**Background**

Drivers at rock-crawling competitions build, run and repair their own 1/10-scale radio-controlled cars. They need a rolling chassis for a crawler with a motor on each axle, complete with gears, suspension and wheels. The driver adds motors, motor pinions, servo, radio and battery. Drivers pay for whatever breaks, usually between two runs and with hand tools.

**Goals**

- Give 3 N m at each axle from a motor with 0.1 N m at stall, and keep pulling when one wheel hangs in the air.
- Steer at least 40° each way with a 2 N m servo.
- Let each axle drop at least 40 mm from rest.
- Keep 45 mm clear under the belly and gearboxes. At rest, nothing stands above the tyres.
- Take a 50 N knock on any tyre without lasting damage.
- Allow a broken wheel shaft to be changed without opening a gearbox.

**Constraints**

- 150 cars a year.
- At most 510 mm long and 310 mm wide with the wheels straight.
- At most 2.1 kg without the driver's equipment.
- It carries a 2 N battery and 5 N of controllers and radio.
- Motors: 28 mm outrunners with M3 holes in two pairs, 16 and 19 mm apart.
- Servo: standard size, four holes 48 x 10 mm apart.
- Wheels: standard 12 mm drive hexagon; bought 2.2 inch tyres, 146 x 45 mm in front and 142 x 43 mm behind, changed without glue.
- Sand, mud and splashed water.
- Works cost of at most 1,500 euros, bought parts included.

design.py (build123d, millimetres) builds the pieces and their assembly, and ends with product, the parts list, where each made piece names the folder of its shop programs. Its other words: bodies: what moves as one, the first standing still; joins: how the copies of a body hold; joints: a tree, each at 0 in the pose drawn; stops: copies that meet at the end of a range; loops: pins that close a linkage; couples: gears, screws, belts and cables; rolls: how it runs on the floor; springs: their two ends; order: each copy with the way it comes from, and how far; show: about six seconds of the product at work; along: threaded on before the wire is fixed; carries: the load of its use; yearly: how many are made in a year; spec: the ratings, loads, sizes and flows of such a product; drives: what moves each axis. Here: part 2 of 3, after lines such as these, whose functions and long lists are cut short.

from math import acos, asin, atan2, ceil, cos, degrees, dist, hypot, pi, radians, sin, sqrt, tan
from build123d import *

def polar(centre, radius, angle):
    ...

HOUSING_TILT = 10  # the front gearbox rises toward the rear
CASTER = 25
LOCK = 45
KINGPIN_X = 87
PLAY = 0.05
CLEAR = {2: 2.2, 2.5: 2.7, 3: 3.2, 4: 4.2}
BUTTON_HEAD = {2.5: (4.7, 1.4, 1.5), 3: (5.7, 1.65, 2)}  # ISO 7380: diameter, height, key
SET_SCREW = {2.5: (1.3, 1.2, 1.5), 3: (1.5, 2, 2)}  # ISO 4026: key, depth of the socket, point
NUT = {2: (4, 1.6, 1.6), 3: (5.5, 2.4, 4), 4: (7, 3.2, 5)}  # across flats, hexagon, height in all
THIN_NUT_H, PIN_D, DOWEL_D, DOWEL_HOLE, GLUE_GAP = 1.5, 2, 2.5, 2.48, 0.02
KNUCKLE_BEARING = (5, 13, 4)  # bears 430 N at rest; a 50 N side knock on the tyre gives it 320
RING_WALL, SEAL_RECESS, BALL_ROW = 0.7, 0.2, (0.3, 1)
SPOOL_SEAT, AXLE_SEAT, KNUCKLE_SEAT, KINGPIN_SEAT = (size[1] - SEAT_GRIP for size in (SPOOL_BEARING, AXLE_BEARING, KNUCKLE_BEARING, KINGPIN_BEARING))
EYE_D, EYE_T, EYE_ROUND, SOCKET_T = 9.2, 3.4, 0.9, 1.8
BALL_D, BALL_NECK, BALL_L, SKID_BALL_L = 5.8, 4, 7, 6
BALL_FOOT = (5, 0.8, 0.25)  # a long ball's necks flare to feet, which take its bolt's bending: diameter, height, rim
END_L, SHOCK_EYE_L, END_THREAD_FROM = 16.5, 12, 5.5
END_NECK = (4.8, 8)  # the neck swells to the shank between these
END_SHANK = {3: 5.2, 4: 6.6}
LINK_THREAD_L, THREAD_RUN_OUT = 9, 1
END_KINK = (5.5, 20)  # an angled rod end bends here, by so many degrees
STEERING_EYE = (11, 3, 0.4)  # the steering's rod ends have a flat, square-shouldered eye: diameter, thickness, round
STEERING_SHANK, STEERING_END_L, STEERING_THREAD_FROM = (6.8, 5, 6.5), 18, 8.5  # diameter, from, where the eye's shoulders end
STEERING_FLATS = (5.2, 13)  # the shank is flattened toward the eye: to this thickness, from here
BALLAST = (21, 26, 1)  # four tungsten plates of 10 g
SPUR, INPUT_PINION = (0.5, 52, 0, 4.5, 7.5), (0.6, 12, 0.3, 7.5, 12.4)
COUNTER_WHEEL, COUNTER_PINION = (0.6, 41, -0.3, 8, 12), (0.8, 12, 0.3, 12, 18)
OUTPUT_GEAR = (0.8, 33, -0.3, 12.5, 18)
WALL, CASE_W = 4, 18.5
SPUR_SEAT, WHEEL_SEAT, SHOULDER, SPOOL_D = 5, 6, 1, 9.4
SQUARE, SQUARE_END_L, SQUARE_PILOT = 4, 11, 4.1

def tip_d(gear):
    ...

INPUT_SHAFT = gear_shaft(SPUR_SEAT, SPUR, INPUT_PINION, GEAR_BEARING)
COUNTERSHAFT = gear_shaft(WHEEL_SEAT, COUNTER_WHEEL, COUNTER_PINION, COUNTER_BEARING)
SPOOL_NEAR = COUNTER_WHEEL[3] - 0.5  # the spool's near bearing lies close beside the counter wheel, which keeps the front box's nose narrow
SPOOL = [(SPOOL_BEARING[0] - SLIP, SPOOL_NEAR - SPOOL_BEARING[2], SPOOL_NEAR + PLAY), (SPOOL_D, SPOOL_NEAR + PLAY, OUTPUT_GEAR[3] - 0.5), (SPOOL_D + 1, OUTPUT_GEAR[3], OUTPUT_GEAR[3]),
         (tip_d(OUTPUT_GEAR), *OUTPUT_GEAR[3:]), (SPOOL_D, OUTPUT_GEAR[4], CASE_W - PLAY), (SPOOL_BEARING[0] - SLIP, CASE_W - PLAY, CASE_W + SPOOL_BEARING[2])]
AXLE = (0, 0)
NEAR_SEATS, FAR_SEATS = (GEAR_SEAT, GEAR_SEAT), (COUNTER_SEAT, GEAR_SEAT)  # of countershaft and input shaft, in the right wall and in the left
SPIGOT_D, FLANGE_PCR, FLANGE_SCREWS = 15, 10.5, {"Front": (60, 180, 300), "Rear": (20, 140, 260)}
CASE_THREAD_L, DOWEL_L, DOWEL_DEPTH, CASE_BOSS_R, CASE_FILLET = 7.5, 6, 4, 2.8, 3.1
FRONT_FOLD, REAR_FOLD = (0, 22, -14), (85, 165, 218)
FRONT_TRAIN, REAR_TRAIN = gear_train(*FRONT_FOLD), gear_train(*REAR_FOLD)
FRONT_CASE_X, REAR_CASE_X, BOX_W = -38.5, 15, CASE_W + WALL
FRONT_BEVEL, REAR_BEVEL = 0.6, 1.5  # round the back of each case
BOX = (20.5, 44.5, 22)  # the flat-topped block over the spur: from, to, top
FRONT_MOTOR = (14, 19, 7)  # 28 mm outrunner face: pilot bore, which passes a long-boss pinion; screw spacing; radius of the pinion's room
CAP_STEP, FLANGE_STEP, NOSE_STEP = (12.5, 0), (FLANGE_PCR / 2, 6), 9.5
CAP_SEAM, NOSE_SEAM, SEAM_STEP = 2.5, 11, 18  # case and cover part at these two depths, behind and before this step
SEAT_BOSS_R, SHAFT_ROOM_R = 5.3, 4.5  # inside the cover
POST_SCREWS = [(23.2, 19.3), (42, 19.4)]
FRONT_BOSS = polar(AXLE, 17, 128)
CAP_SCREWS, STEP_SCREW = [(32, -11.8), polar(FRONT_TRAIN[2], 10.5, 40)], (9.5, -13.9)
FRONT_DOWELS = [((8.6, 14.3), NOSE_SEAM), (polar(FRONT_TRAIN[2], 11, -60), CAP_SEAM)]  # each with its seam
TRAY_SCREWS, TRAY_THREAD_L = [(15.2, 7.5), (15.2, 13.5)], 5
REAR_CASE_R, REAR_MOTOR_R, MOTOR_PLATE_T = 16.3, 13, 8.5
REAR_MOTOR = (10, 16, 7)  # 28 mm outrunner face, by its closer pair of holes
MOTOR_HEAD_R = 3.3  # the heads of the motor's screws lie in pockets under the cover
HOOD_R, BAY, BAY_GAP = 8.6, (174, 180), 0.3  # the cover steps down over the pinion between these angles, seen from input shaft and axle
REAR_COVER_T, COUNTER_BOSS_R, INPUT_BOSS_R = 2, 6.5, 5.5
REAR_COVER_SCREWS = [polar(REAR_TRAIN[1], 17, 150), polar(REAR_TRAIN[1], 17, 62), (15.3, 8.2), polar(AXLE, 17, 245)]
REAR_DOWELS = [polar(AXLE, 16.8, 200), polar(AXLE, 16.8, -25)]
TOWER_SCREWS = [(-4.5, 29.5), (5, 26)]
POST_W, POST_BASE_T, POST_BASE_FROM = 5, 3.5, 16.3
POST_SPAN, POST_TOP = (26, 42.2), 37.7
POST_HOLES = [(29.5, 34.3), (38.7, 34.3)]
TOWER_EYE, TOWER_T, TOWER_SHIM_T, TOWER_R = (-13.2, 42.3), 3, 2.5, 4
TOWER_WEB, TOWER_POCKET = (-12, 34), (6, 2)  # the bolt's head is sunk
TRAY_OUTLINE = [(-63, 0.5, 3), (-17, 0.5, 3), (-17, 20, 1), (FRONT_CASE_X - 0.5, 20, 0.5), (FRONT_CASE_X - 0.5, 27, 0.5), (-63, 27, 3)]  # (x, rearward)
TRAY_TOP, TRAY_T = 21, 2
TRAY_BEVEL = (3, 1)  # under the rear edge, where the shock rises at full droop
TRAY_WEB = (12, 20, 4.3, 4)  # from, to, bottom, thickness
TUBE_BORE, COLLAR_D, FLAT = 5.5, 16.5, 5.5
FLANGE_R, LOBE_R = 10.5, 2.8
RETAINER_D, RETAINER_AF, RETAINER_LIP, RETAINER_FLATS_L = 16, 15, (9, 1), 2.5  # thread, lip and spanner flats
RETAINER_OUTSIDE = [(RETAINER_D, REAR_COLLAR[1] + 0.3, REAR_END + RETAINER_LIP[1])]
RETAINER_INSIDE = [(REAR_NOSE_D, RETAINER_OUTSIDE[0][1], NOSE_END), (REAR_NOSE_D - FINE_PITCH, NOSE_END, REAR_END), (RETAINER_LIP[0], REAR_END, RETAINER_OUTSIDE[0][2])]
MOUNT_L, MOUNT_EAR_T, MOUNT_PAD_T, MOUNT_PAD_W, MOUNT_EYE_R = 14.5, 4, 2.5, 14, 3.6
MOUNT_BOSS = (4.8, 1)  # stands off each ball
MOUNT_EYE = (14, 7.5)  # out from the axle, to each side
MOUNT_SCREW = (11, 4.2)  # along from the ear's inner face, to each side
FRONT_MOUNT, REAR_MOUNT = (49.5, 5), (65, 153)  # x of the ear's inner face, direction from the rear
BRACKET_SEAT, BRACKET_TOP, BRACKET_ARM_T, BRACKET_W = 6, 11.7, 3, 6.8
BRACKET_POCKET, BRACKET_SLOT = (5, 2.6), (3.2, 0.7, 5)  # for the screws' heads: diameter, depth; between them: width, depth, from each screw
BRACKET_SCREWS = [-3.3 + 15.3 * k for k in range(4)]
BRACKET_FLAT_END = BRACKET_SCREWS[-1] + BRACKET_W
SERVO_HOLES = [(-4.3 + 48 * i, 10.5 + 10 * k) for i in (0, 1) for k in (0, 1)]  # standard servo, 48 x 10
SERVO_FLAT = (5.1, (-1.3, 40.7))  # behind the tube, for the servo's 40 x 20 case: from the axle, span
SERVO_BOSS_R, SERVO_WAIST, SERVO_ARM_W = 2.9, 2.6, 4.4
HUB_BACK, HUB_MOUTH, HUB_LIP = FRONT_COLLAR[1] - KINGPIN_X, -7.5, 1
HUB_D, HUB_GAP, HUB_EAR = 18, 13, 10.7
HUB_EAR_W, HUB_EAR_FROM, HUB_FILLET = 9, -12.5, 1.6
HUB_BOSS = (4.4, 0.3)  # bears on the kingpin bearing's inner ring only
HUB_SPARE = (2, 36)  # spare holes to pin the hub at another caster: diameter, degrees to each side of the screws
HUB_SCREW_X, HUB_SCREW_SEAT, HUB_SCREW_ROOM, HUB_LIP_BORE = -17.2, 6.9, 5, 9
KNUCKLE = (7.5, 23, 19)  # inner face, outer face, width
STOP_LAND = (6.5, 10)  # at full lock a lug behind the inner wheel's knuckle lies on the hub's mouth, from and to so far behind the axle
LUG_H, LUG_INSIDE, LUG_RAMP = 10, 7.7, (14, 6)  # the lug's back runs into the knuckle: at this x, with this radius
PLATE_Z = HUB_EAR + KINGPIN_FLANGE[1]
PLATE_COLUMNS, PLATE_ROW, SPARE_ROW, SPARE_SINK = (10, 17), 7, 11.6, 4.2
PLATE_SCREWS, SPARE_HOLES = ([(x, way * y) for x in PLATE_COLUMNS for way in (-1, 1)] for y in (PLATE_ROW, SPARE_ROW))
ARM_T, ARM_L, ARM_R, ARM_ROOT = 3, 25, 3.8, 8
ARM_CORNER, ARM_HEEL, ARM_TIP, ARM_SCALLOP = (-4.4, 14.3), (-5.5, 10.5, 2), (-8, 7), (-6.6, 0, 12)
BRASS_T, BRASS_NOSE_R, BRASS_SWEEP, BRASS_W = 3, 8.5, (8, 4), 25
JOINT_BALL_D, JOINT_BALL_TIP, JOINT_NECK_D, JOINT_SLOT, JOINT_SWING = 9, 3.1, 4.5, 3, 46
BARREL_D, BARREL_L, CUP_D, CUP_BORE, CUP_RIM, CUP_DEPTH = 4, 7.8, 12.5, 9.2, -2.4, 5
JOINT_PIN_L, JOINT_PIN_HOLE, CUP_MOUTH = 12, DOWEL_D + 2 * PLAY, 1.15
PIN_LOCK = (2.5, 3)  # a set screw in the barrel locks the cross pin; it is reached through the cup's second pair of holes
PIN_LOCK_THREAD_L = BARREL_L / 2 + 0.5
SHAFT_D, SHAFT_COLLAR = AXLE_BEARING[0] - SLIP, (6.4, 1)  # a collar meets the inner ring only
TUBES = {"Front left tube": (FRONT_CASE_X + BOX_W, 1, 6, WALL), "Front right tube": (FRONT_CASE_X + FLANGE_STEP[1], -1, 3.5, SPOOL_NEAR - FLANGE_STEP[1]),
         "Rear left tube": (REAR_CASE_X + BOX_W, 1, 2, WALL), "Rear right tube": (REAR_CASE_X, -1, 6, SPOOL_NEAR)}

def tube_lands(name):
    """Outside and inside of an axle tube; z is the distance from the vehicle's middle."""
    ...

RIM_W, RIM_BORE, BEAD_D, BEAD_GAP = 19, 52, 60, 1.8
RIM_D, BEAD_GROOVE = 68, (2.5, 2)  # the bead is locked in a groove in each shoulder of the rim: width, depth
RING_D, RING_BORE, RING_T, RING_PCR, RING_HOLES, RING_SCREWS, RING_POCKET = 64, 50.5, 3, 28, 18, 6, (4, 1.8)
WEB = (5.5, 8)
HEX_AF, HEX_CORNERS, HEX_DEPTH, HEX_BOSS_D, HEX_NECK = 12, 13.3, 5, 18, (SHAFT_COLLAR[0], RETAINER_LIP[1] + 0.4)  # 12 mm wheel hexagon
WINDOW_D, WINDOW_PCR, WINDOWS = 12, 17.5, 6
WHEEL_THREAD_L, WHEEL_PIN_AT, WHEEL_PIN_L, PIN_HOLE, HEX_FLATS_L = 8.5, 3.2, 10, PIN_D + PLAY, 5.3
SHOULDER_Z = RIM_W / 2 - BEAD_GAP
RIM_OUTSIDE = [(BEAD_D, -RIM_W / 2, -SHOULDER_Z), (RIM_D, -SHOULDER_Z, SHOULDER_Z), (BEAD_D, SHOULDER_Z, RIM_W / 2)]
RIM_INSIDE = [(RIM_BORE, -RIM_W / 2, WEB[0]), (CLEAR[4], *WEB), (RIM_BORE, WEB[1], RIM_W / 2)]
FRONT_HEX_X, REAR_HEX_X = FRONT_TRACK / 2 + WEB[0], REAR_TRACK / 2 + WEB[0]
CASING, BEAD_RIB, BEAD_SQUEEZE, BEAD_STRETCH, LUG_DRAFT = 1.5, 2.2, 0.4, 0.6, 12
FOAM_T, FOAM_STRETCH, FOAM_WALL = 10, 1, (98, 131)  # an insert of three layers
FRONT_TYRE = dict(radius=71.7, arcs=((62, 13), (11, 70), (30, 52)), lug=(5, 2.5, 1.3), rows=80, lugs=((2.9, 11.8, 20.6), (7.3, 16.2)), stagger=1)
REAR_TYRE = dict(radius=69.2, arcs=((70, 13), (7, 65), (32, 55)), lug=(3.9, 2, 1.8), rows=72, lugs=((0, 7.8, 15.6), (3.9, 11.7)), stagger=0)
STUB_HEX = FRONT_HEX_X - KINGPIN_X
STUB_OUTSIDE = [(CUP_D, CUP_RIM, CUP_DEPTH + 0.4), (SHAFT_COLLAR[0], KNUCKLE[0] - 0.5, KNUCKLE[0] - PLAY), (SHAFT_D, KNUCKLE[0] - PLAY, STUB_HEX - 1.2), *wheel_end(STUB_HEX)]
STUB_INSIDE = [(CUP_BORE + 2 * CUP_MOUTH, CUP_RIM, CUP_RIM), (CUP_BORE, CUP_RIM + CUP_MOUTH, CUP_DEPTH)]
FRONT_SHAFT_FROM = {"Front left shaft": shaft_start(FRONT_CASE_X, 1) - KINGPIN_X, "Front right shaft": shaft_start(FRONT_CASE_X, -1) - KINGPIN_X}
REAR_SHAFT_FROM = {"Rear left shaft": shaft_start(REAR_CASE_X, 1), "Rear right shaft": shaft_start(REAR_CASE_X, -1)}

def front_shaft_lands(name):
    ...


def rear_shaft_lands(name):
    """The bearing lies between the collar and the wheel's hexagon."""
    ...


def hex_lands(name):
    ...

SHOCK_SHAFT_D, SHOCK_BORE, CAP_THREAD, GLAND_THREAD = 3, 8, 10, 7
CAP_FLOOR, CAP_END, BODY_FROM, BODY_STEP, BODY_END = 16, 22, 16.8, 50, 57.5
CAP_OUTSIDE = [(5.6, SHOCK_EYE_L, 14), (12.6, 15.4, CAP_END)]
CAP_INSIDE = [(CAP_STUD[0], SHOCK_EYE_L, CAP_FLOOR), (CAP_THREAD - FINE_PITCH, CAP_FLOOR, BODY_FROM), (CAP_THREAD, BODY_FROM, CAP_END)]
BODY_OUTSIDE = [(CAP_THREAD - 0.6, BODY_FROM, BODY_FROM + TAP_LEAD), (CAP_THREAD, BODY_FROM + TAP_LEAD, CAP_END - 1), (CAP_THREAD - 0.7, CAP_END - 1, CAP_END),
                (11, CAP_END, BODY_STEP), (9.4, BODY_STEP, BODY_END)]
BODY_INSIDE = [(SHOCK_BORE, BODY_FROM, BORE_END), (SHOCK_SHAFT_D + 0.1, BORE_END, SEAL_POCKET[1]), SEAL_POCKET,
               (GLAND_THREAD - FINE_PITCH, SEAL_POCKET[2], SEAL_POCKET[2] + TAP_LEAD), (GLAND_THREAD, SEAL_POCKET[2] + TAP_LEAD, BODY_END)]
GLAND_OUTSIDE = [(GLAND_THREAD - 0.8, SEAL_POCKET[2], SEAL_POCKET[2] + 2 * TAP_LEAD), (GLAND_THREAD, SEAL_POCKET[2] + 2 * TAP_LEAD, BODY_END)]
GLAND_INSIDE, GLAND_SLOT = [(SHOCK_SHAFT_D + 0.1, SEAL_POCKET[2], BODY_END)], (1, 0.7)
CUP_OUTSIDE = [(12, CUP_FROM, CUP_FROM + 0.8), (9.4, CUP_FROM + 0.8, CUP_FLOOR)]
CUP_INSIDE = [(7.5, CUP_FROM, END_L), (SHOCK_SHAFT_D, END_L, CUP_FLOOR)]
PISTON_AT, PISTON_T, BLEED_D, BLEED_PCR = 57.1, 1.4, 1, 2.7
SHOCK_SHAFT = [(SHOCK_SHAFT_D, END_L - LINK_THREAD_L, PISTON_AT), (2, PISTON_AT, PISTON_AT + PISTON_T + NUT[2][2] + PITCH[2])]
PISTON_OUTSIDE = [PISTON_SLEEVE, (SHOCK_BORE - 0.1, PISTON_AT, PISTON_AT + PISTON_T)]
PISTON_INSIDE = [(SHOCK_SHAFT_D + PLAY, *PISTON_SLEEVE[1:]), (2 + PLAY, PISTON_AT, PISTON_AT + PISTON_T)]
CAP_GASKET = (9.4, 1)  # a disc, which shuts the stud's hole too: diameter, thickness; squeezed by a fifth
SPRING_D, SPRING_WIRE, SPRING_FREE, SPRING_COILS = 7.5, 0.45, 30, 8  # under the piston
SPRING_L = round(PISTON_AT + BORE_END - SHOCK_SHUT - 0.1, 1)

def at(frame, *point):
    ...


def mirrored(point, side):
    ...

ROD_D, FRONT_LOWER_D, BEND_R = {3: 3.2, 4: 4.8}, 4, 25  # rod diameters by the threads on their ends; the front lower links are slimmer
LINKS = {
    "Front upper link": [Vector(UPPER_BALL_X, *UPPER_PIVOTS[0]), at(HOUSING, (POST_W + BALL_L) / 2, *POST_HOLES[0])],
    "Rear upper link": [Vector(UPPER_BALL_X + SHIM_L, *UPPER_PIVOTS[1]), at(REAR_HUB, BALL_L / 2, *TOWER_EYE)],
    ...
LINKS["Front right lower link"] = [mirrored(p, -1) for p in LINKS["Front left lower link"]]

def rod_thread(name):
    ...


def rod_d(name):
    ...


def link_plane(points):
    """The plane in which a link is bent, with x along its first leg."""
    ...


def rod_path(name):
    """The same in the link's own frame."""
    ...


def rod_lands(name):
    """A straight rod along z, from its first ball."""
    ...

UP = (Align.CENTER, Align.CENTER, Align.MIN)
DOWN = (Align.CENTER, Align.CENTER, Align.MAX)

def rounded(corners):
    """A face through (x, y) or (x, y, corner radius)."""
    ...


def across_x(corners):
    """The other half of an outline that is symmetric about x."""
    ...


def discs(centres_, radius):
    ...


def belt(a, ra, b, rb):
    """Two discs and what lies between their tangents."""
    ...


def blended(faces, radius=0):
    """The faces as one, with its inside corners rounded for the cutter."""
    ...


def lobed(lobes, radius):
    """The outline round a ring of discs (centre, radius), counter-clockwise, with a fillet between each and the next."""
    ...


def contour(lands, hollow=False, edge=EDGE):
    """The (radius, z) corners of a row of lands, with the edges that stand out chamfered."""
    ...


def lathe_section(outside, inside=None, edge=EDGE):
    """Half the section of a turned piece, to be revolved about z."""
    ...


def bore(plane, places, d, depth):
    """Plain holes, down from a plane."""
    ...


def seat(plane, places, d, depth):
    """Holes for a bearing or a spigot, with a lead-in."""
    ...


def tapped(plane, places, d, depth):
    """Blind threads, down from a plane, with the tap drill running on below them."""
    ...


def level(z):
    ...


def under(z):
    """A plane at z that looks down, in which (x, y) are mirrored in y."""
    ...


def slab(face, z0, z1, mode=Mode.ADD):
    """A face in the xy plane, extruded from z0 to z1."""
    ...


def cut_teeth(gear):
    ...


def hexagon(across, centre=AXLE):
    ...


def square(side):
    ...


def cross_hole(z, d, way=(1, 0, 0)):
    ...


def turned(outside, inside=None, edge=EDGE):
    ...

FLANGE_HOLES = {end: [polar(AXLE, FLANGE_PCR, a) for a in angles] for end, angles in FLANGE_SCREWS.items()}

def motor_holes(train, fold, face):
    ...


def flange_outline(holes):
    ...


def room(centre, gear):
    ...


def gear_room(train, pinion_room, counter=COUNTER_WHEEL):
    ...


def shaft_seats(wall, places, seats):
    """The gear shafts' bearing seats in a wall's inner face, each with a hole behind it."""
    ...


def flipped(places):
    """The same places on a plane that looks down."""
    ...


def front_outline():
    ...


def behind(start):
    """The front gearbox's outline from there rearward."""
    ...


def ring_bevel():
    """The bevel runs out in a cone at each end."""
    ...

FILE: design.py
def make_front_cover():
    """A cap over the spur, which steps in to the tube's flange and again to the narrow nose."""
    counter, spur, _ = FRONT_TRAIN
    with BuildPart() as cover:
        slab(behind(CAP_STEP[0]), CAP_STEP[1], NOSE_SEAM)
        slab(blended([behind(FLANGE_STEP[0]), flange_outline(FLANGE_HOLES["Front"])], CASE_FILLET), FLANGE_STEP[1], NOSE_SEAM)
        slab(front_outline(), NOSE_STEP, NOSE_SEAM)
        ring_bevel()
        slab(behind(SEAM_STEP - PLAY), CAP_SEAM, NOSE_SEAM, Mode.SUBTRACT)
        riser = behind(CAP_STEP[0]) - behind(SEAM_STEP - PLAY)
        slab(blended([riser, belt(counter, SEAT_BOSS_R, spur, SEAT_BOSS_R)], CASE_FILLET), CAP_SEAM, WALL)
        slab(discs([counter], SHAFT_ROOM_R)[0], WALL, NOSE_SEAM, Mode.SUBTRACT)
        slab(room(counter, COUNTER_WHEEL), SPOOL_NEAR, NOSE_SEAM, Mode.SUBTRACT)
        shaft_seats(level(WALL), FRONT_TRAIN, NEAR_SEATS)
        seat(under(FLANGE_STEP[1]), [AXLE], SPIGOT_D, NOSE_SEAM)
        bore(level(NOSE_SEAM), FLANGE_HOLES["Front"], 2.5, NOSE_SEAM)
        bore(level(NOSE_SEAM), [*CAP_SCREWS, STEP_SCREW, FRONT_BOSS], CLEAR[2.5], NOSE_SEAM)
        bore(level(CAP_SEAM), motor_holes(FRONT_TRAIN, FRONT_FOLD, FRONT_MOTOR), CLEAR[3], CAP_SEAM)
        bore(level(NOSE_SEAM), [place for place, _ in FRONT_DOWELS], DOWEL_D + PLAY, NOSE_SEAM)
        tapped(under(CAP_STEP[1]), flipped(TRAY_SCREWS), 2.5, TRAY_THREAD_L)
    return cover.part


def rear_outline(plate=False):
    """Round the gears and the pinion's hood, or round the gears and the motor's plate."""
    output, counter, spur = (AXLE, REAR_CASE_R), (REAR_TRAIN[0], REAR_CASE_R - 0.8), (REAR_TRAIN[1], REAR_CASE_R - 0.3)
    front, top, back, low, toe, heel = ((place, CASE_BOSS_R) for place in REAR_COVER_SCREWS + REAR_DOWELS)
    nose = [(REAR_TRAIN[2], REAR_MOTOR_R)] if plate else [spur, (REAR_TRAIN[2], HOOD_R), output]
    return lobed([output, heel, output, back, counter, top, spur, front, *nose, toe, output, low], CASE_FILLET)


def bay(gap=0):
    """Where the case's wall ends at the motor's plate, and the cover comes down to close it."""
    spur, reach = REAR_TRAIN[1], 3 * REAR_CASE_R
    return rounded([spur, polar(spur, reach, BAY[0] + gap), polar(AXLE, reach, BAY[1] - gap), AXLE])


def make_rear_case():
    screws_ = motor_holes(REAR_TRAIN, REAR_FOLD, REAR_MOTOR)
    with BuildPart() as case:
        slab(rear_outline(plate=True), 0, MOTOR_PLATE_T)
        chamfer(case.edges().group_by(Axis.Z)[0], REAR_BEVEL)
        slab(rear_outline() - bay(), MOTOR_PLATE_T, CASE_W)
        slab(gear_room(REAR_TRAIN, REAR_MOTOR[2]), WALL, CASE_W, Mode.SUBTRACT)
        bore(level(MOTOR_PLATE_T), screws_, 2 * MOTOR_HEAD_R, MOTOR_PLATE_T - WALL)
        seat(under(0), [AXLE], SPIGOT_D, WALL)
        shaft_seats(level(WALL), REAR_TRAIN, NEAR_SEATS)
        tapped(level(CASE_W), REAR_COVER_SCREWS, 2.5, CASE_THREAD_L)
        bore(level(CASE_W), REAR_DOWELS, DOWEL_HOLE, DOWEL_DEPTH)
        bore(level(WALL), FLANGE_HOLES["Rear"] + TOWER_SCREWS, 2.5, WALL)
        bore(level(WALL), REAR_TRAIN[2:], REAR_MOTOR[0], WALL)
        bore(level(WALL), screws_, CLEAR[3], WALL)
    return case.part


HOOD_FOOT = MOTOR_PLATE_T + PLAY - CASE_W


def make_rear_cover():
    """A plate with a hood that steps down round the pinion to a lid on the motor's plate."""
    with BuildPart() as cover:
        slab(rear_outline() & bay(BAY_GAP), HOOD_FOOT, 0)
        slab(rear_outline(plate=True) & bay(BAY_GAP), HOOD_FOOT, HOOD_FOOT + REAR_COVER_T)
        slab(gear_room(REAR_TRAIN, REAR_MOTOR[2]), HOOD_FOOT, 0, Mode.SUBTRACT)
        slab(rear_outline(), 0, REAR_COVER_T)
        slab(lobed([(AXLE, FLANGE_PCR + LOBE_R), (REAR_TRAIN[0], COUNTER_BOSS_R)], CASE_FILLET), 0, WALL)
        slab(discs([REAR_TRAIN[1]], INPUT_BOSS_R)[0], 0, WALL)
        seat(level(WALL), [AXLE], SPIGOT_D, WALL)
        shaft_seats(under(0), flipped(REAR_TRAIN), FAR_SEATS)
        bore(level(WALL), FLANGE_HOLES["Rear"], 2.5, WALL)
        bore(level(WALL), REAR_COVER_SCREWS, CLEAR[2.5], WALL)
        bore(level(WALL), REAR_DOWELS, DOWEL_D + PLAY, WALL)
    return cover.part


def pinion_shaft(lands, pinion):
    with BuildPart() as shaft:
        revolve(lathe_section(lands, edge=0.2), Axis.Z)
        cut_teeth(pinion)
    return shaft.part


def make_input_shaft():
    return pinion_shaft(INPUT_SHAFT, INPUT_PINION)


def make_countershaft():
    return pinion_shaft(COUNTERSHAFT, COUNTER_PINION)


def wheel_lands(gear, seat_d):
    return [(tip_d(gear), *gear[3:])], [(seat_d, *gear[3:])]


def gear_wheel(gear, seat_d):
    with BuildPart() as wheel:
        revolve(lathe_section(*wheel_lands(gear, seat_d), edge=0.2), Axis.Z)
        cut_teeth(gear)
    return wheel.part


def make_spur_gear():
    return gear_wheel(SPUR, SPUR_SEAT)


def make_counter_gear():
    return gear_wheel(COUNTER_WHEEL, WHEEL_SEAT)


SPOOL_INSIDE = [(SQUARE_PILOT, SPOOL[0][1], SPOOL[-1][2])]


def make_spool_gear():
    with BuildPart() as spool:
        revolve(lathe_section(SPOOL, SPOOL_INSIDE, edge=0.2), Axis.Z)
        cut_teeth(OUTPUT_GEAR)
        slab(square(SQUARE), *SPOOL_INSIDE[0][1:], Mode.SUBTRACT)
    return spool.part


POST_FROM = FRONT_CASE_X + BOX_W


def make_link_post():
    with BuildPart() as post:
        slab(rounded([(BOX[0], POST_BASE_FROM, 2.5), (BOX[1], POST_BASE_FROM, 2.5), (BOX[1], BOX[2], 1), (BOX[0], BOX[2], 1)]), POST_FROM, POST_FROM + POST_BASE_T)
        slab(rounded([(POST_SPAN[0] + 0.5, POST_BASE_FROM), (POST_SPAN[1] - 3.5, POST_BASE_FROM), (POST_SPAN[1] - 3.5, BOX[2]), (POST_SPAN[0] + 0.5, BOX[2])]), POST_FROM, 0)
        slab(rounded([(POST_SPAN[0] + 0.5, POST_BASE_FROM), (POST_SPAN[1] - 3.5, POST_BASE_FROM), (POST_SPAN[1] - 3.5, BOX[2] + 2, 4), (POST_SPAN[1], POST_TOP - 8, 4),
                      (POST_SPAN[1], POST_TOP, 2.5), (POST_SPAN[0], POST_TOP, 2.5), (POST_SPAN[0] + 0.5, BOX[2])]), -POST_W / 2, POST_W / 2)
        bore(level(POST_W / 2), POST_HOLES, CLEAR[3], POST_W)
        bore(level(POST_FROM + POST_BASE_T), POST_SCREWS, CLEAR[2.5], POST_BASE_T)
    return post.part


def tower_head():
    return belt(TOWER_EYE, TOWER_R, TOWER_WEB, TOWER_R - 1)


def make_link_tower():
    with BuildPart() as tower:
        slab(blended([belt(TOWER_EYE, TOWER_R, TOWER_SCREWS[1], TOWER_R), belt(TOWER_WEB, TOWER_R - 1, TOWER_SCREWS[0], TOWER_R), belt(TOWER_SCREWS[0], TOWER_R, TOWER_SCREWS[1], TOWER_R),
                      belt(TOWER_EYE, TOWER_R, TOWER_SCREWS[0], TOWER_R), tower_head()]), -TOWER_T, 0)
        bore(level(0), [TOWER_EYE], CLEAR[3], TOWER_T)
        bore(level(0), [TOWER_EYE], *TOWER_POCKET)
        bore(level(0), TOWER_SCREWS, CLEAR[2.5], TOWER_T)
    return tower.part


def make_tower_shim():
    with BuildPart() as shim:
        slab(tower_head(), -TOWER_SHIM_T, 0)
        bore(level(0), [TOWER_EYE], CLEAR[3], TOWER_SHIM_T)
    return shim.part


def make_tray():
    (start, end, bottom, thick), edge = TRAY_WEB, TRAY_OUTLINE[-1][1]
    with BuildPart() as tray:
        slab(rounded(TRAY_OUTLINE), TRAY_TOP - TRAY_T, TRAY_TOP)
        below = TRAY_TOP - TRAY_T
        extrude(Plane.YZ * rounded([(edge - TRAY_BEVEL[0], below), (edge, below), (edge, below + TRAY_BEVEL[1])]), KINGPIN_X, both=True, mode=Mode.SUBTRACT)
        web = rounded([(start, TRAY_TOP - 1), (start, bottom, 2), (end, bottom, 2), (end, TRAY_TOP - 1)])
        extrude(Plane.YZ.offset(FRONT_CASE_X) * web, thick, dir=(-1, 0, 0))
        bore(Plane.YZ.offset(FRONT_CASE_X), TRAY_SCREWS, CLEAR[2.5] + 0.1, thick)
    return tray.part


# ================================================================ axles
def toward(side, angle, distance, z):
    """A plane in a tube's frame, at a distance from its axis; the angle counts from the rear, upward."""
    way = Vector(cos(radians(angle)), side * sin(radians(angle)), 0)
    return Plane(way * distance + (0, 0, z), x_dir=(0, 0, 1), z_dir=way)


def tube_mount(name):
    """Where the link mount's ear starts, and its direction in the tube's housing."""
    return (FRONT_MOUNT[0], FRONT_MOUNT[1] - HOUSING_TILT) if name.startswith("Front") else REAR_MOUNT


HUB_SCREW_ANGLES = [90 - CASTER - HOUSING_TILT + turn for turn in (0, 180)]
MOUNT_THREAD_L = 4.3


def mount_flat(ear):
    return ear - 0.2, ear + MOUNT_L + 2.2


def cut_flat(side, angle, height, span):
    with Locations(toward(side, angle, height, sum(span) / 2)):
        Box(span[1] - span[0], COLLAR_D, COLLAR_D, align=UP, mode=Mode.SUBTRACT)


def tube(name):
    x, side, flange, _ = TUBES[name]
    face, (ear, angle) = x * side, tube_mount(name)
    holes = [(a, side * b) for a, b in FLANGE_HOLES[name.split()[0]]]
    with BuildPart() as part:
        revolve(lathe_section(*tube_lands(name)), Axis.Z)
        slab(discs([AXLE], FLANGE_PCR + LOBE_R + 1)[0] - flange_outline(holes[::side]), face, face + flange, Mode.SUBTRACT)
        bore(level(face + flange), holes, CLEAR[2.5], flange)
        cut_flat(side, angle, FLAT, mount_flat(ear))
        tapped(toward(side, angle, FLAT, ear), [(MOUNT_SCREW[0], way * MOUNT_SCREW[1]) for way in (1, -1)], 2.5, MOUNT_THREAD_L)
        for a in HUB_SCREW_ANGLES if name.startswith("Front") else []:
            bore(toward(side, a, COLLAR_D / 2, KINGPIN_X), [(HUB_SCREW_X, 0)], 2.5, COLLAR_D / 2)
        if name == "Front left tube":
            cut_flat(side, 90, BRACKET_SEAT, (face + flange, BRACKET_FLAT_END))
            cut_flat(side, 0, *SERVO_FLAT)
            bore(toward(side, 90, BRACKET_SEAT, 0), [(z, 0) for z in BRACKET_SCREWS], 2.5, BRACKET_SEAT)
    return part.part


def make_front_left_tube():
    return tube("Front left tube")


def make_front_right_tube():
    return tube("Front right tube")


def make_rear_left_tube():
    return tube("Rear left tube")


def make_rear_right_tube():
    return tube("Rear right tube")


def make_bearing_cap():
    with BuildPart() as cap:
        revolve(lathe_section(RETAINER_OUTSIDE, RETAINER_INSIDE, edge=0.2), Axis.Z)
        for way in (1, -1):
            with Locations((way * (RETAINER_AF / 2 + 1), 0, RETAINER_OUTSIDE[0][2])):
                Box(2, RETAINER_D, RETAINER_FLATS_L, align=DOWN, mode=Mode.SUBTRACT)
    return cap.part


def make_link_mount():
    """x points away from the axle, z along it."""
    eyes = [(MOUNT_EYE[0], way * MOUNT_EYE[1]) for way in (1, -1)]
    pad = rounded([(FLAT, -MOUNT_PAD_W / 2), (FLAT + MOUNT_PAD_T, -MOUNT_PAD_W / 2), (FLAT + MOUNT_PAD_T, MOUNT_PAD_W / 2), (FLAT, MOUNT_PAD_W / 2)])
    ear = rounded([(FLAT, -MOUNT_PAD_W / 2), (FLAT + MOUNT_PAD_T, -MOUNT_PAD_W / 2 - 1), *((MOUNT_EYE[0] + dx, way * (MOUNT_EYE[1] + MOUNT_EYE_R), r) for dx, way, r in (
        (-2, -1, 4), (MOUNT_EYE_R, -1, MOUNT_EYE_R - 0.2), (MOUNT_EYE_R, 1, MOUNT_EYE_R - 0.2), (-2, 1, 4))), (FLAT + MOUNT_PAD_T, MOUNT_PAD_W / 2 + 1), (FLAT, MOUNT_PAD_W / 2)])
    with BuildPart() as mount:
        slab(pad, 0, MOUNT_L)
        slab(ear, 0, MOUNT_EAR_T)
        for boss in discs(eyes, MOUNT_BOSS[0] / 2):
            slab(boss, -MOUNT_BOSS[1], MOUNT_EAR_T + MOUNT_BOSS[1])
        bore(level(MOUNT_L), eyes, 3, 2 * MOUNT_L)
        bore(Plane.YZ.offset(FLAT + MOUNT_PAD_T), [(way * MOUNT_SCREW[1], MOUNT_SCREW[0]) for way in (1, -1)], CLEAR[2.5], MOUNT_PAD_T)
    return mount.part


def make_servo_bracket():
    ends = [(BRACKET_SCREWS[0], 0), (BRACKET_SCREWS[-1], 0)]
    bar = belt(ends[0], BRACKET_W / 2, ends[1], BRACKET_W / 2)
    arms = []
    for near, far in (SERVO_HOLES[:2], SERVO_HOLES[2:]):
        arms += [belt((near[0], 0), SERVO_ARM_W / 2, near, SERVO_ARM_W / 2), belt(near, SERVO_WAIST / 2, far, SERVO_WAIST / 2)]
    with BuildPart() as bracket:
        slab(blended([bar, *arms, *discs(SERVO_HOLES, SERVO_BOSS_R)], 1.6), BRACKET_TOP - BRACKET_ARM_T, BRACKET_TOP)
        slab(bar, BRACKET_SEAT, BRACKET_TOP)
        width, depth, inset = BRACKET_SLOT
        for start, end in zip(BRACKET_SCREWS, BRACKET_SCREWS[1:]):
            slab(belt((start + inset, 0), width / 2, (end - inset, 0), width / 2), BRACKET_TOP - depth, BRACKET_TOP, Mode.SUBTRACT)
        bore(level(BRACKET_TOP), [(x, 0) for x in BRACKET_SCREWS], *BRACKET_POCKET)
        bore(level(BRACKET_TOP), [(x, 0) for x in BRACKET_SCREWS], CLEAR[2.5], BRACKET_TOP)
        bore(level(BRACKET_TOP), SERVO_HOLES, 3, BRACKET_ARM_T)
    return bracket.part


def spare_hub_holes():
    """The way in of each pair of spare holes."""
    return [Vector(0, *polar(AXLE, 1, 90 + way * HUB_SPARE[1])) for way in (1, -1)]


def make_c_hub():
    """A round barrel with two flat ears."""
    ear, half, back = HUB_EAR - HUB_BOSS[1], HUB_EAR_W / 2, Plane.YZ.offset(HUB_BACK)
    barrel = discs([AXLE], HUB_D / 2)[0]
    roots = blended([barrel, rounded([(-half, -ear), (half, -ear), (half, ear), (-half, ear)])], HUB_FILLET)
    with BuildPart() as hub:
        extrude(back * barrel, HUB_MOUTH - HUB_BACK)
        extrude(Plane.YZ.offset(HUB_EAR_FROM) * roots, HUB_MOUTH - HUB_EAR_FROM, dir=(1, 0, 0))
        for way in (1, -1):
            slab(belt((HUB_MOUTH, 0), half, AXLE, half), *sorted((way * HUB_GAP / 2, way * ear)))
            slab(discs([AXLE], HUB_BOSS[0] / 2)[0], *sorted((way * ear, way * HUB_EAR)))
        seat(-back, [AXLE], AXLE_SEAT, HUB_MOUTH - HUB_LIP - HUB_BACK)
        bore(Plane.YZ.offset(HUB_MOUTH), [AXLE], HUB_LIP_BORE, HUB_LIP)
        bore(level(HUB_EAR), [AXLE], 3, 2 * HUB_EAR)
        bore(level(HUB_D / 2), [(HUB_SCREW_X, 0)], CLEAR[2.5], HUB_D)
        for top in (level(HUB_D / 2), under(-HUB_D / 2)):
            bore(top, [(HUB_SCREW_X, 0)], HUB_SCREW_ROOM, HUB_D / 2 - HUB_SCREW_SEAT)
        for way in spare_hub_holes():
            bore(Plane(way * HUB_D + (HUB_SCREW_X, 0, 0), z_dir=way), [AXLE], HUB_SPARE[0], 2 * HUB_D)
    return hub.part

def make_knuckle():
    inner, outer, width = KNUCKLE
    toe, heel = (polar(AXLE, hypot(HUB_MOUTH, y), degrees(atan2(y, HUB_MOUTH)) - LOCK) for y in STOP_LAND)
    ramp, radius = LUG_RAMP
    with BuildPart() as knuckle:
        slab(rounded([(inner, -width / 2, 1.5), (outer, -width / 2, 1.5), (outer, width / 2, 1.5), (inner, width / 2, 1.5)]), -PLATE_Z, PLATE_Z)
        slab(rounded([(toe[0], LUG_INSIDE), toe, heel, (inner, heel[1], radius), (ramp, width / 2, radius), (ramp + radius, width / 2), (ramp + radius, LUG_INSIDE)]), -LUG_H / 2, LUG_H / 2)
        bore(Plane.YZ.offset(outer), [AXLE], KNUCKLE_BEARING[1] - 2, outer - inner)
        for face in (Plane.YZ.offset(outer), -Plane.YZ.offset(inner)):
            seat(face, [AXLE], KNUCKLE_SEAT, KNUCKLE_BEARING[2])
        for top in (level(PLATE_Z), under(-PLATE_Z)):
            tapped(top, PLATE_SCREWS, 2.5, 6)
    return knuckle.part


def knuckle_plate(outline, thick):
    slab(outline, 0, thick)
    for face in (level(thick), under(0)):
        seat(face, [AXLE], KINGPIN_SEAT, thick)
    bore(level(thick), PLATE_SCREWS, CLEAR[2.5], thick)


def make_steering_arm():
    """Its inner edge is scalloped; the spare holes are countersunk on both faces, for it serves both sides."""
    half, end, sink = ARM_CORNER[1], -ARM_L - ARM_R, (SPARE_SINK - CLEAR[2.5]) / 2
    rear = [(KNUCKLE[1], half, 2), ARM_CORNER, ARM_HEEL, ARM_TIP]
    front = across_x(rear)
    lever = [(-ARM_R, end, ARM_R - 0.5), (ARM_R, end, ARM_R - 0.5), (ARM_ROOT, -half, 4)]
    with BuildPart() as arm:
        knuckle_plate(rounded([*rear, ARM_SCALLOP, *front[:-1], *lever, front[-1]]), ARM_T)
        bore(level(ARM_T), [(0, -ARM_L)], CLEAR[3], ARM_T)
        bore(level(ARM_T), SPARE_HOLES, CLEAR[2.5], ARM_T)
        for face in (level(ARM_T), under(0)):
            with Locations(face), Locations(*SPARE_HOLES):
                Cone(CLEAR[2.5] / 2, SPARE_SINK / 2, sink, align=DOWN, mode=Mode.SUBTRACT)
    return arm.part


def make_brass_plate():
    (shoulder, neck), nose = BRASS_SWEEP, BRASS_NOSE_R
    rear = [(KNUCKLE[1], BRASS_W / 2, 2), (shoulder, BRASS_W / 2, 1), (neck, nose, 5), (-nose, nose, nose - 0.5)]
    with BuildPart() as plate:
        knuckle_plate(rounded(rear + across_x(rear)), BRASS_T)
    return plate.part


def square_end(z):
    slab(square(2 * SHAFT_D) - square(SQUARE - 2 * PLAY), z, z + SQUARE_END_L, Mode.SUBTRACT)


def joint_slot():
    """The cross pin's centre line at each end of its swing, in the shaft's yz plane."""
    reach = (JOINT_BALL_D / 2 + 0.1) / cos(radians(JOINT_SWING))
    return [polar(AXLE, reach, 180 + JOINT_SWING), AXLE, polar(AXLE, reach, -JOINT_SWING)]


def front_shaft(name):
    with BuildPart() as shaft:
        stem = [(r, 0, z) for r, z in contour(front_shaft_lands(name))[:-2]]
        neck, tip = (JOINT_NECK_D / 2, 0, front_shaft_lands(name)[1][2]), (sqrt(JOINT_BALL_D**2 / 4 - JOINT_BALL_TIP**2), 0, JOINT_BALL_TIP)
        crown = Edge.make_three_point_arc(neck, (JOINT_BALL_D / 2, 0, 0), tip)
        revolve(Face(Wire([crown, *lines(tip, (0, 0, JOINT_BALL_TIP), (0, 0, stem[0][2]), *stem, neck)])), Axis.Z)
        cross_hole(0, BARREL_D)
        ridge = joint_slot()
        extrude(Plane.YZ * rounded(ridge + [(ridge[-1][0], JOINT_BALL_D), (ridge[0][0], JOINT_BALL_D)]), JOINT_SLOT / 2, both=True, mode=Mode.SUBTRACT)
        for y, z in ridge[::2]:
            bore(Plane((0, y, z), z_dir=(0, y, z)), [AXLE], JOINT_SLOT, hypot(y, z))
        square_end(FRONT_SHAFT_FROM[name])
    return shaft.part


def make_front_left_shaft():
    return front_shaft("Front left shaft")


def make_front_right_shaft():
    return front_shaft("Front right shaft")


BARREL = [(BARREL_D - PLAY, -BARREL_L / 2, BARREL_L / 2)]


def make_joint_barrel():
    with BuildPart() as barrel:
        revolve(lathe_section(BARREL), Axis.Z)
        cross_hole(0, JOINT_PIN_HOLE, (0, 1, 0))
        tapped(level(BARREL_L / 2), [AXLE], PIN_LOCK[0], PIN_LOCK_THREAD_L)
    return barrel.part


def make_stub_axle():
    with BuildPart() as stub:
        revolve(lathe_section(STUB_OUTSIDE, STUB_INSIDE, edge=0.2), Axis.Z)
        for way in ((1, 0, 0), (0, 1, 0)):
            cross_hole(0, JOINT_PIN_HOLE, way)
        cross_hole(STUB_HEX - WHEEL_PIN_AT, PIN_HOLE, (0, 1, 0))
    return stub.part


def rear_shaft(name):
    with BuildPart() as shaft:
        revolve(lathe_section(rear_shaft_lands(name)), Axis.Z)
        cross_hole(REAR_HEX_X - WHEEL_PIN_AT, PIN_HOLE, (0, 1, 0))
        square_end(REAR_SHAFT_FROM[name])
    return shaft.part


def make_rear_left_shaft():
    return rear_shaft("Rear left shaft")


def make_rear_right_shaft():
    return rear_shaft("Rear right shaft")


def wheel_hex(name):
    with BuildPart() as part:
        revolve(lathe_section(*hex_lands(name)), Axis.Z)
        slab(square(2 * HEX_AF) - hexagon(HEX_AF - PLAY), -HEX_FLATS_L, 0, Mode.SUBTRACT)
        cross_hole(-WHEEL_PIN_AT, PIN_HOLE, (0, 1, 0))
    return part.part


def make_front_wheel_hex():
    return wheel_hex("Front wheel hex")


def make_rear_wheel_hex():
    return wheel_hex("Rear wheel hex")


# ================================================================ wheels
RING_PLACES = [polar(AXLE, RING_PCR, 360 * k / RING_HOLES) for k in range(RING_HOLES)]
RING_SCREW_PLACES = RING_PLACES[::RING_HOLES // RING_SCREWS]


def make_rim():
    with BuildPart() as rim:
        revolve(lathe_section(RIM_OUTSIDE, RIM_INSIDE), Axis.Z)
        pocket = rounded([(*polar(AXLE, (HEX_AF + PLAY) / sqrt(3), 60 * k), 1.55) for k in range(6)])
        slab(discs([AXLE], HEX_BOSS_D / 2)[0] - pocket, WEB[0] - HEX_DEPTH, WEB[0])
        bore(level(WEB[1]), [polar(AXLE, WINDOW_PCR, 30 + 360 * k / WINDOWS) for k in range(WINDOWS)], WINDOW_D, WEB[1] - WEB[0])
        for top in (level(RIM_W / 2), under(-RIM_W / 2)):
            tapped(top, RING_SCREW_PLACES, 2, 5.5)
        groove = discs([AXLE], BEAD_D / 2 + BEAD_GROOVE[0])[0] - discs([AXLE], BEAD_D / 2)[0]
        for way in (1, -1):
            slab(groove, *sorted((way * SHOULDER_Z, way * (SHOULDER_Z - BEAD_GROOVE[1]))), Mode.SUBTRACT)
    return rim.part


RING_LANDS = [(RING_D, 0, RING_T)], [(RING_BORE, 0, RING_T)]


def make_bead_ring():
    with BuildPart() as ring:
        revolve(lathe_section(*RING_LANDS), Axis.Z)
        bore(level(RING_T), RING_PLACES, CLEAR[2], RING_T)
        bore(level(RING_T), RING_PLACES, *RING_POCKET)
    return ring.part


def casing_line(tyre, inset=0):
    """Half the tyre's outside from the crown toward the bead, in the xz plane, or a line inset from it."""
    start, turned_by, edges = (tyre["radius"] - inset, 0), 0, []
    for radius, angle in tyre["arcs"]:
        centre = polar(start, inset - radius, turned_by)
        points = [polar(centre, radius - inset, turned_by + angle * part) for part in (0, 0.5, 1)]
        edges.append(Edge.make_three_point_arc(*((r, 0, z) for r, z in points)))
        start, turned_by = points[-1], turned_by + angle
    return edges


def lines(*points):
    return [Edge.make_line(a, b) for a, b in zip(points, points[1:])]


def tyre_room(tyre):
    """Half the inside of the casing, down to the foot of the bead's rib."""
    inner, bore_r = casing_line(tyre, CASING), (BEAD_D - BEAD_STRETCH) / 2
    neck, foot = SHOULDER_Z - BEAD_SQUEEZE / 4, SHOULDER_Z - BEAD_GROOVE[1] - BEAD_SQUEEZE / 2
    return inner + lines(inner[-1] @ 1, (RIM_D / 2, 0, SHOULDER_Z + 1.5), (RIM_D / 2 - 1, 0, neck), (bore_r + BEAD_RIB, 0, neck), (bore_r + BEAD_RIB, 0, foot), (bore_r, 0, foot))


def tyre_outside(tyre):
    outer = casing_line(tyre)
    bead = RIM_W / 2 + BEAD_SQUEEZE / 2
    return outer + lines(outer[-1] @ 1, (RING_D / 2 + 0.4, 0, bead), ((BEAD_D - BEAD_STRETCH) / 2, 0, bead))


def tread_lugs(tyre):
    """Staggered rows of blocks, each standing square on the casing."""
    line, (across, along, high), lugs = Wire(casing_line(tyre)), tyre["lug"], []
    lug = Solid.extrude_taper(Face.make_rect(along, across, Plane.XY.offset(high)), (0, 0, -high - 1), -LUG_DRAFT)
    for row in range(tyre["rows"]):
        for s in tyre["lugs"][row % 2]:
            foot, way = line @ (s / line.length), line % (s / line.length)
            place = Plane(foot, x_dir=(0, 1, 0), z_dir=(way.Z, 0, -way.X)).location
            for turn, over in ((row, 0), (row + tyre["stagger"], 180))[:1 + (s > 0)]:
                lugs.append(Rot(0, 0, 360 * turn / tyre["rows"]) * Rot(over, 0, 0) * place * lug)
    return lugs


def moulded_tyre(tyre):
    outside, room = tyre_outside(tyre), tyre_room(tyre)
    half = outside + room + lines(outside[-1] @ 1, room[-1] @ 1)
    with BuildPart() as part:
        revolve(Face(Wire(half + [edge.mirror(Plane.XY) for edge in half])), Axis.Z)
        add(tread_lugs(tyre))
    return part.part


def foam_core(tyre):
    """The middle layer's bore and outside."""
    return RIM_D - FOAM_STRETCH, 2 * (tyre["radius"] - CASING - 0.3)


def flat_ring(inside, outside, thick):
    with BuildPart() as ring:
        Cylinder(outside / 2, thick, align=UP)
        bore(level(thick), [AXLE], inside, thick)
    return ring.part


def make_front_foam_core():
    return flat_ring(*foam_core(FRONT_TYRE), FOAM_T)


def make_rear_foam_core():
    return flat_ring(*foam_core(REAR_TYRE), FOAM_T)


def make_foam_wall():
    return flat_ring(*FOAM_WALL, FOAM_T)


# ================================================================ links and shocks
def rod(name):
    corners = rod_path(name)
    with BuildPart() as part:
        with BuildLine() as path:
            FilletPolyline(*corners, radius=BEND_R)
        with BuildSketch(Plane.YZ.offset(corners[0].X)):
            Circle(rod_d(name) / 2)
        sweep(path=path.line)
        for end, inner in (corners[:2], corners[:-3:-1]) if rod_d(name) > rod_thread(name) else ():
            with Locations(Plane(end, z_dir=inner - end)):
                Cylinder(rod_d(name), LINK_THREAD_L, align=UP, mode=Mode.SUBTRACT)
                Cylinder(rod_thread(name) / 2, LINK_THREAD_L, align=UP)
    return part.part


def make_front_upper_link():
    return turned(rod_lands("Front upper link"))


def make_rear_upper_link():
    return turned(rod_lands("Rear upper link"))


def make_front_left_lower_link():
    return rod("Front left lower link")


def make_front_right_lower_link():
    return rod("Front right lower link")


def make_rear_lower_link():
    return rod("Rear lower link")


def make_tie_rod():
    return rod("Tie rod")


def make_drag_link():
    return turned(rod_lands("Drag link"))


def make_shock_body():
    return turned(BODY_OUTSIDE, BODY_INSIDE, edge=0.2)


def make_shock_cap():
    return turned(CAP_OUTSIDE, CAP_INSIDE, edge=0.2)


def make_shock_gland():
    with BuildPart() as gland:
        revolve(lathe_section(GLAND_OUTSIDE, GLAND_INSIDE, edge=0.1), Axis.Z)
        with Locations((0, 0, BODY_END)):
            Box(2 * GLAND_THREAD, *GLAND_SLOT, align=DOWN, mode=Mode.SUBTRACT)
    return gland.part


def make_bump_cup():
    return turned(CUP_OUTSIDE, CUP_INSIDE, edge=0.2)


def make_shock_shaft():
    return turned(SHOCK_SHAFT, edge=0.2)


def make_piston():
    with BuildPart() as piston:
        revolve(lathe_section(PISTON_OUTSIDE, PISTON_INSIDE, edge=0.1), Axis.Z)
        bore(level(PISTON_AT + PISTON_T), [(BLEED_PCR, 0), (-BLEED_PCR, 0)], BLEED_D, PISTON_T)
    return piston.part


def make_cap_gasket():
    with BuildPart() as gasket:
        Cylinder(CAP_GASKET[0] / 2, CAP_GASKET[1], align=UP)
    return gasket.part


def make_shock_spring():
    return flat_ring(SPRING_D - 2 * SPRING_WIRE, SPRING_D, SPRING_L)


# ================================================================ bought parts
def screw(d, length, heads):
    head, high, key = heads[d]
    with BuildPart() as part:
        if heads is BUTTON_HEAD:
            dome = Edge.make_three_point_arc((head / 2, 0, 0.15 * high), (0.38 * head, 0, 0.66 * high), (0.22 * head, 0, high))
            revolve(Face(Wire([dome, *lines(dome @ 1, (0, 0, high), (0, 0, 0), (head / 2, 0, 0), dome @ 0)])), Axis.Z)
        else:
            revolve(lathe_section([(head, 0, high)], edge=0.15), Axis.Z)
        Cylinder(d / 2, length, align=DOWN)
        slab(hexagon(key), 0.4 * high, high, Mode.SUBTRACT)
    return part.part


def set_screw(d, length):
    key, depth, point = SET_SCREW[d]
    with BuildPart() as part:
        revolve(lathe_section([(point, -length, -length), (d, (d - point) / 2 - length, 0)], edge=0.1), Axis.Z)
        slab(hexagon(key), -depth, 0, Mode.SUBTRACT)
    return part.part


def nut(d, thin=None):
    across, hexagon_h, high = (NUT[d][0], thin, thin) if thin else NUT[d]
    with BuildPart() as part:
        slab(hexagon(across), 0, hexagon_h)
        revolve(lathe_section([(across - 0.3, 0, high)]), Axis.Z)
        bore(level(high), [AXLE], d, high)
    return part.part


def pin(d, length):
    return turned([(d, 0, length)], edge=d / 10)


def raceway(size, start, play=0):
    """The lands between a bearing's rings."""
    d, width = size[0] + 2 * RING_WALL + play, size[2]
    row = (width - BALL_ROW[1] - play) / 2
    return [(d, start, row), (d + 2 * BALL_ROW[0], row, width - row), (d, width - row, width - start)]


def inner_ring(size):
    return turned(raceway(size, 0), [(size[0], 0, size[2])], edge=0.1)


def outer_ring(size, flange=None):
    _, outside, width = size
    race = outside - 2 * RING_WALL + 0.3
    lands = [(flange[0], 0, flange[1]), (outside, flange[1], width)] if flange else [(outside, 0, width)]
    return turned(lands, [(race, 0, SEAL_RECESS), *raceway(size, SEAL_RECESS, PLAY), (race, width - SEAL_RECESS, width)], edge=0.1)


def o_ring(size):
    with BuildPart() as ring:
        Torus((size[0] + size[1]) / 2, size[1] / 2)
    return ring.part


def shank_frame(kink):
    return Pos(END_KINK[0], 0, 0) * Rot(0, kink, 0) * Pos(-END_KINK[0], 0, 0)


def ball_socket():
    mouth = sqrt(BALL_D**2 - SOCKET_T**2) / 2
    Sphere(BALL_D / 2 + 0.02, mode=Mode.SUBTRACT)
    for face in (level(SOCKET_T / 2), under(-SOCKET_T / 2)):
        with Locations(face):
            Cone(mouth + 0.05, mouth + 0.85, 1.2, align=UP, mode=Mode.SUBTRACT)


def rod_end(thread, length, kink=0):
    """A nylon eye about z with its tapped shank along x."""
    shank, frame = END_SHANK[thread] / 2, shank_frame(kink)
    with BuildPart() as end:
        Cylinder(EYE_D / 2, EYE_T)
        fillet(end.edges().filter_by(GeomType.CIRCLE), EYE_ROUND)
        slab(rounded([(1.5, -EYE_D / 2 + 0.5), (END_NECK[1] - 1, 0.8 - shank), (END_NECK[1] - 1, shank - 0.8), (1.5, EYE_D / 2 - 0.5)]), -SOCKET_T / 2 - 0.2, SOCKET_T / 2 + 0.2)
        section = rounded([(END_NECK[0] - 1, 0), (END_NECK[0] - 1, EYE_T / 2 - 0.2), (END_NECK[0], EYE_T / 2 - 0.1), (END_NECK[1], shank), (length, shank), (length, 0)])
        revolve(frame * section, Axis.X.located(frame))
        ball_socket()
        bore(Plane(frame * Plane.YZ.offset(length).location), [AXLE], thread, length - END_THREAD_FROM - 1.5 * (thread > 3))
    return end.part


def steering_rod_end():
    """A flat nylon eye about z, with a long shank along x that is flattened toward it."""
    (eye, thick, round_), (shank, start, shoulder), (flat, flat_to) = STEERING_EYE, STEERING_SHANK, STEERING_FLATS
    half = [(-eye / 2, eye / 2, eye / 2 - 0.1), (start - 1, eye / 2, 2), (shoulder, shank / 2 - 0.6)]
    with BuildPart() as end:
        slab(rounded(half + across_x(half)), -thick / 2, thick / 2)
        fillet(end.edges().filter_by(Plane.XY), round_)
        revolve(rounded([(start, 0), (start, shank / 2), (STEERING_END_L, shank / 2, round_), (STEERING_END_L, 0)]), Axis.X)
        for way in (1, -1):
            extrude(Plane.XZ * rounded([(start, way * flat / 2), (flat_to, way * shank / 2), (flat_to, way * shank), (start, way * shank)]), shank, both=True, mode=Mode.SUBTRACT)
        ball_socket()
        bore(Plane.YZ.offset(STEERING_END_L), [AXLE], 4, STEERING_END_L - STEERING_THREAD_FROM)
    return end.part


def ball(length):
    with BuildPart() as part:
        Sphere(BALL_D / 2)
        foot, high, rim = BALL_FOOT
        feet = [(foot, -length / 2, rim - length / 2), (BALL_NECK, high - length / 2, length / 2 - high), (foot, length / 2 - rim, length / 2)]
        revolve(lathe_section(feet if length == BALL_L else [(BALL_NECK, -length / 2, length / 2)], edge=0), Axis.Z)
        Cylinder(1.5 + PLAY / 2, length, mode=Mode.SUBTRACT)
    return part.part


def ballast_plate():
    with BuildPart() as plate:
        Box(BALLAST[0], BALLAST[2], BALLAST[1], align=(Align.MIN, Align.MIN, Align.CENTER))
    return plate.part


# ================================================================ where each copy lies, and the order of assembly
X, Y, Z = Vector(1, 0, 0), Vector(0, 1, 0), Vector(0, 0, 1)
SIDES = ((1, "left"), (-1, "right"))
PLACES, BODIES, JOINS, JOINTS, LOOPS, STOPS, COUPLES, SPRINGS = {}, {"chassis": []}, [], [], [], [], [], []
ORDER = []


def facing(frame, point, way=Z):
    """A place in a frame whose z points that way."""
    return frame * Plane(point, z_dir=way).location


def heading(frame, way=Z):
    return at(frame, *way) - frame.position


def copy_of(piece, body, place):
    PLACES.setdefault(piece, []).append(place)
    BODIES.setdefault(body, []).append(f"{piece}-{len(PLACES[piece])}")
    return BODIES[body][-1]


def step(steps, names, way=None, travel=30, **more):
    steps.append({"put": names, **({"from": list(way), "travel": travel} if way is not None and steps else {}), **more})


def put(steps, piece, body, place, way=Z, travel=30, **more):
    """One copy, which comes from that way of its own frame."""
    name = copy_of(piece, body, place)
    step(steps, [name], way and heading(place, way), travel, **more)
    return name


# every screw, plain nut and cap that is tightened in metal has threadlocker, which isn't listed as a join
def screws(steps, piece, body, frame, places, z, way=Z):
    """A set of screws whose heads bear at z."""
    names = [copy_of(piece, body, facing(frame, (*p, z), way)) for p in places]
    step(steps, names, heading(frame, way), 25)
    return names


def fit_group(steps, name, own_steps, way, travel):
    ORDER.append({"group": name, "steps": own_steps})
    step(steps, ["@" + name], way, travel)


def bearing(steps, kind, fixed, turning, place, way):
    """Its outer ring is pressed into the fixed copy; the gear bearings are set in retaining compound."""
    outer, inner = copy_of(kind + " outer ring", fixed[0], place), copy_of(kind + " inner ring", turning, place)
    step(steps, [outer, inner], heading(place, way), 45 if kind in ("Axle bearing", "Knuckle bearing") else 25)
    JOINS.append([outer, fixed[1], "glue" if kind in ("Gear bearing", "Counter bearing") else "press"])


def hinge(name, on, moves, frame, **more):
    JOINTS.append({"name": name, "type": "hinge", "on": on, "moves": moves, "at": list(frame.position), "axis": list(heading(frame)), **more})


def ball_joint(name, on, moves, point, axis, **more):
    JOINTS.append({"name": name, "type": "ball", "on": on, "moves": moves, "at": list(point), "axis": list(axis), **more})


def ball_loop(a, b, point):
    LOOPS.append({"between": [a, b], "at": list(point), "type": "ball"})


def screw_on_end(steps, kind, body, pivot_body, points, bolt):
    """A rod end on its thread, its eye as square to the bolt as it can lie; points run from the ball along the link."""
    along = (points[1] - points[0]).normalized()
    shank = (points[2] - points[1]).normalized() if kind.startswith("Angled") else along
    across = -shank if kind.startswith("Angled") else bolt
    eye = copy_of(kind, body, Plane(points[0], x_dir=along, z_dir=across - along * across.dot(along)).location)
    step(steps, [eye, copy_of(kind + " ball", pivot_body, facing(Location(), points[0], bolt))], -shank, 12)


def link_of(end, level_, side, hand):
    """A suspension link's piece and points; a link that is bent in one plane serves both sides."""
    handed, shared = f"{end} {hand} {level_} link", f"{end} {level_} link"
    return (handed, LINKS[handed]) if handed in LINKS else (shared, [mirrored(p, side) for p in LINKS[shared]])


def link(name, points, body, kinds, pivots, bolt=X):
    """The steps that build a link."""
    steps = []
    put(steps, name, body, link_plane(points).location if len(points) > 2 else facing(Location(), points[0], points[1] - points[0]))
    for kind, pivot, run in zip(kinds, pivots, (points, points[::-1])):
        screw_on_end(steps, kind, body, pivot, run, bolt)
    return steps
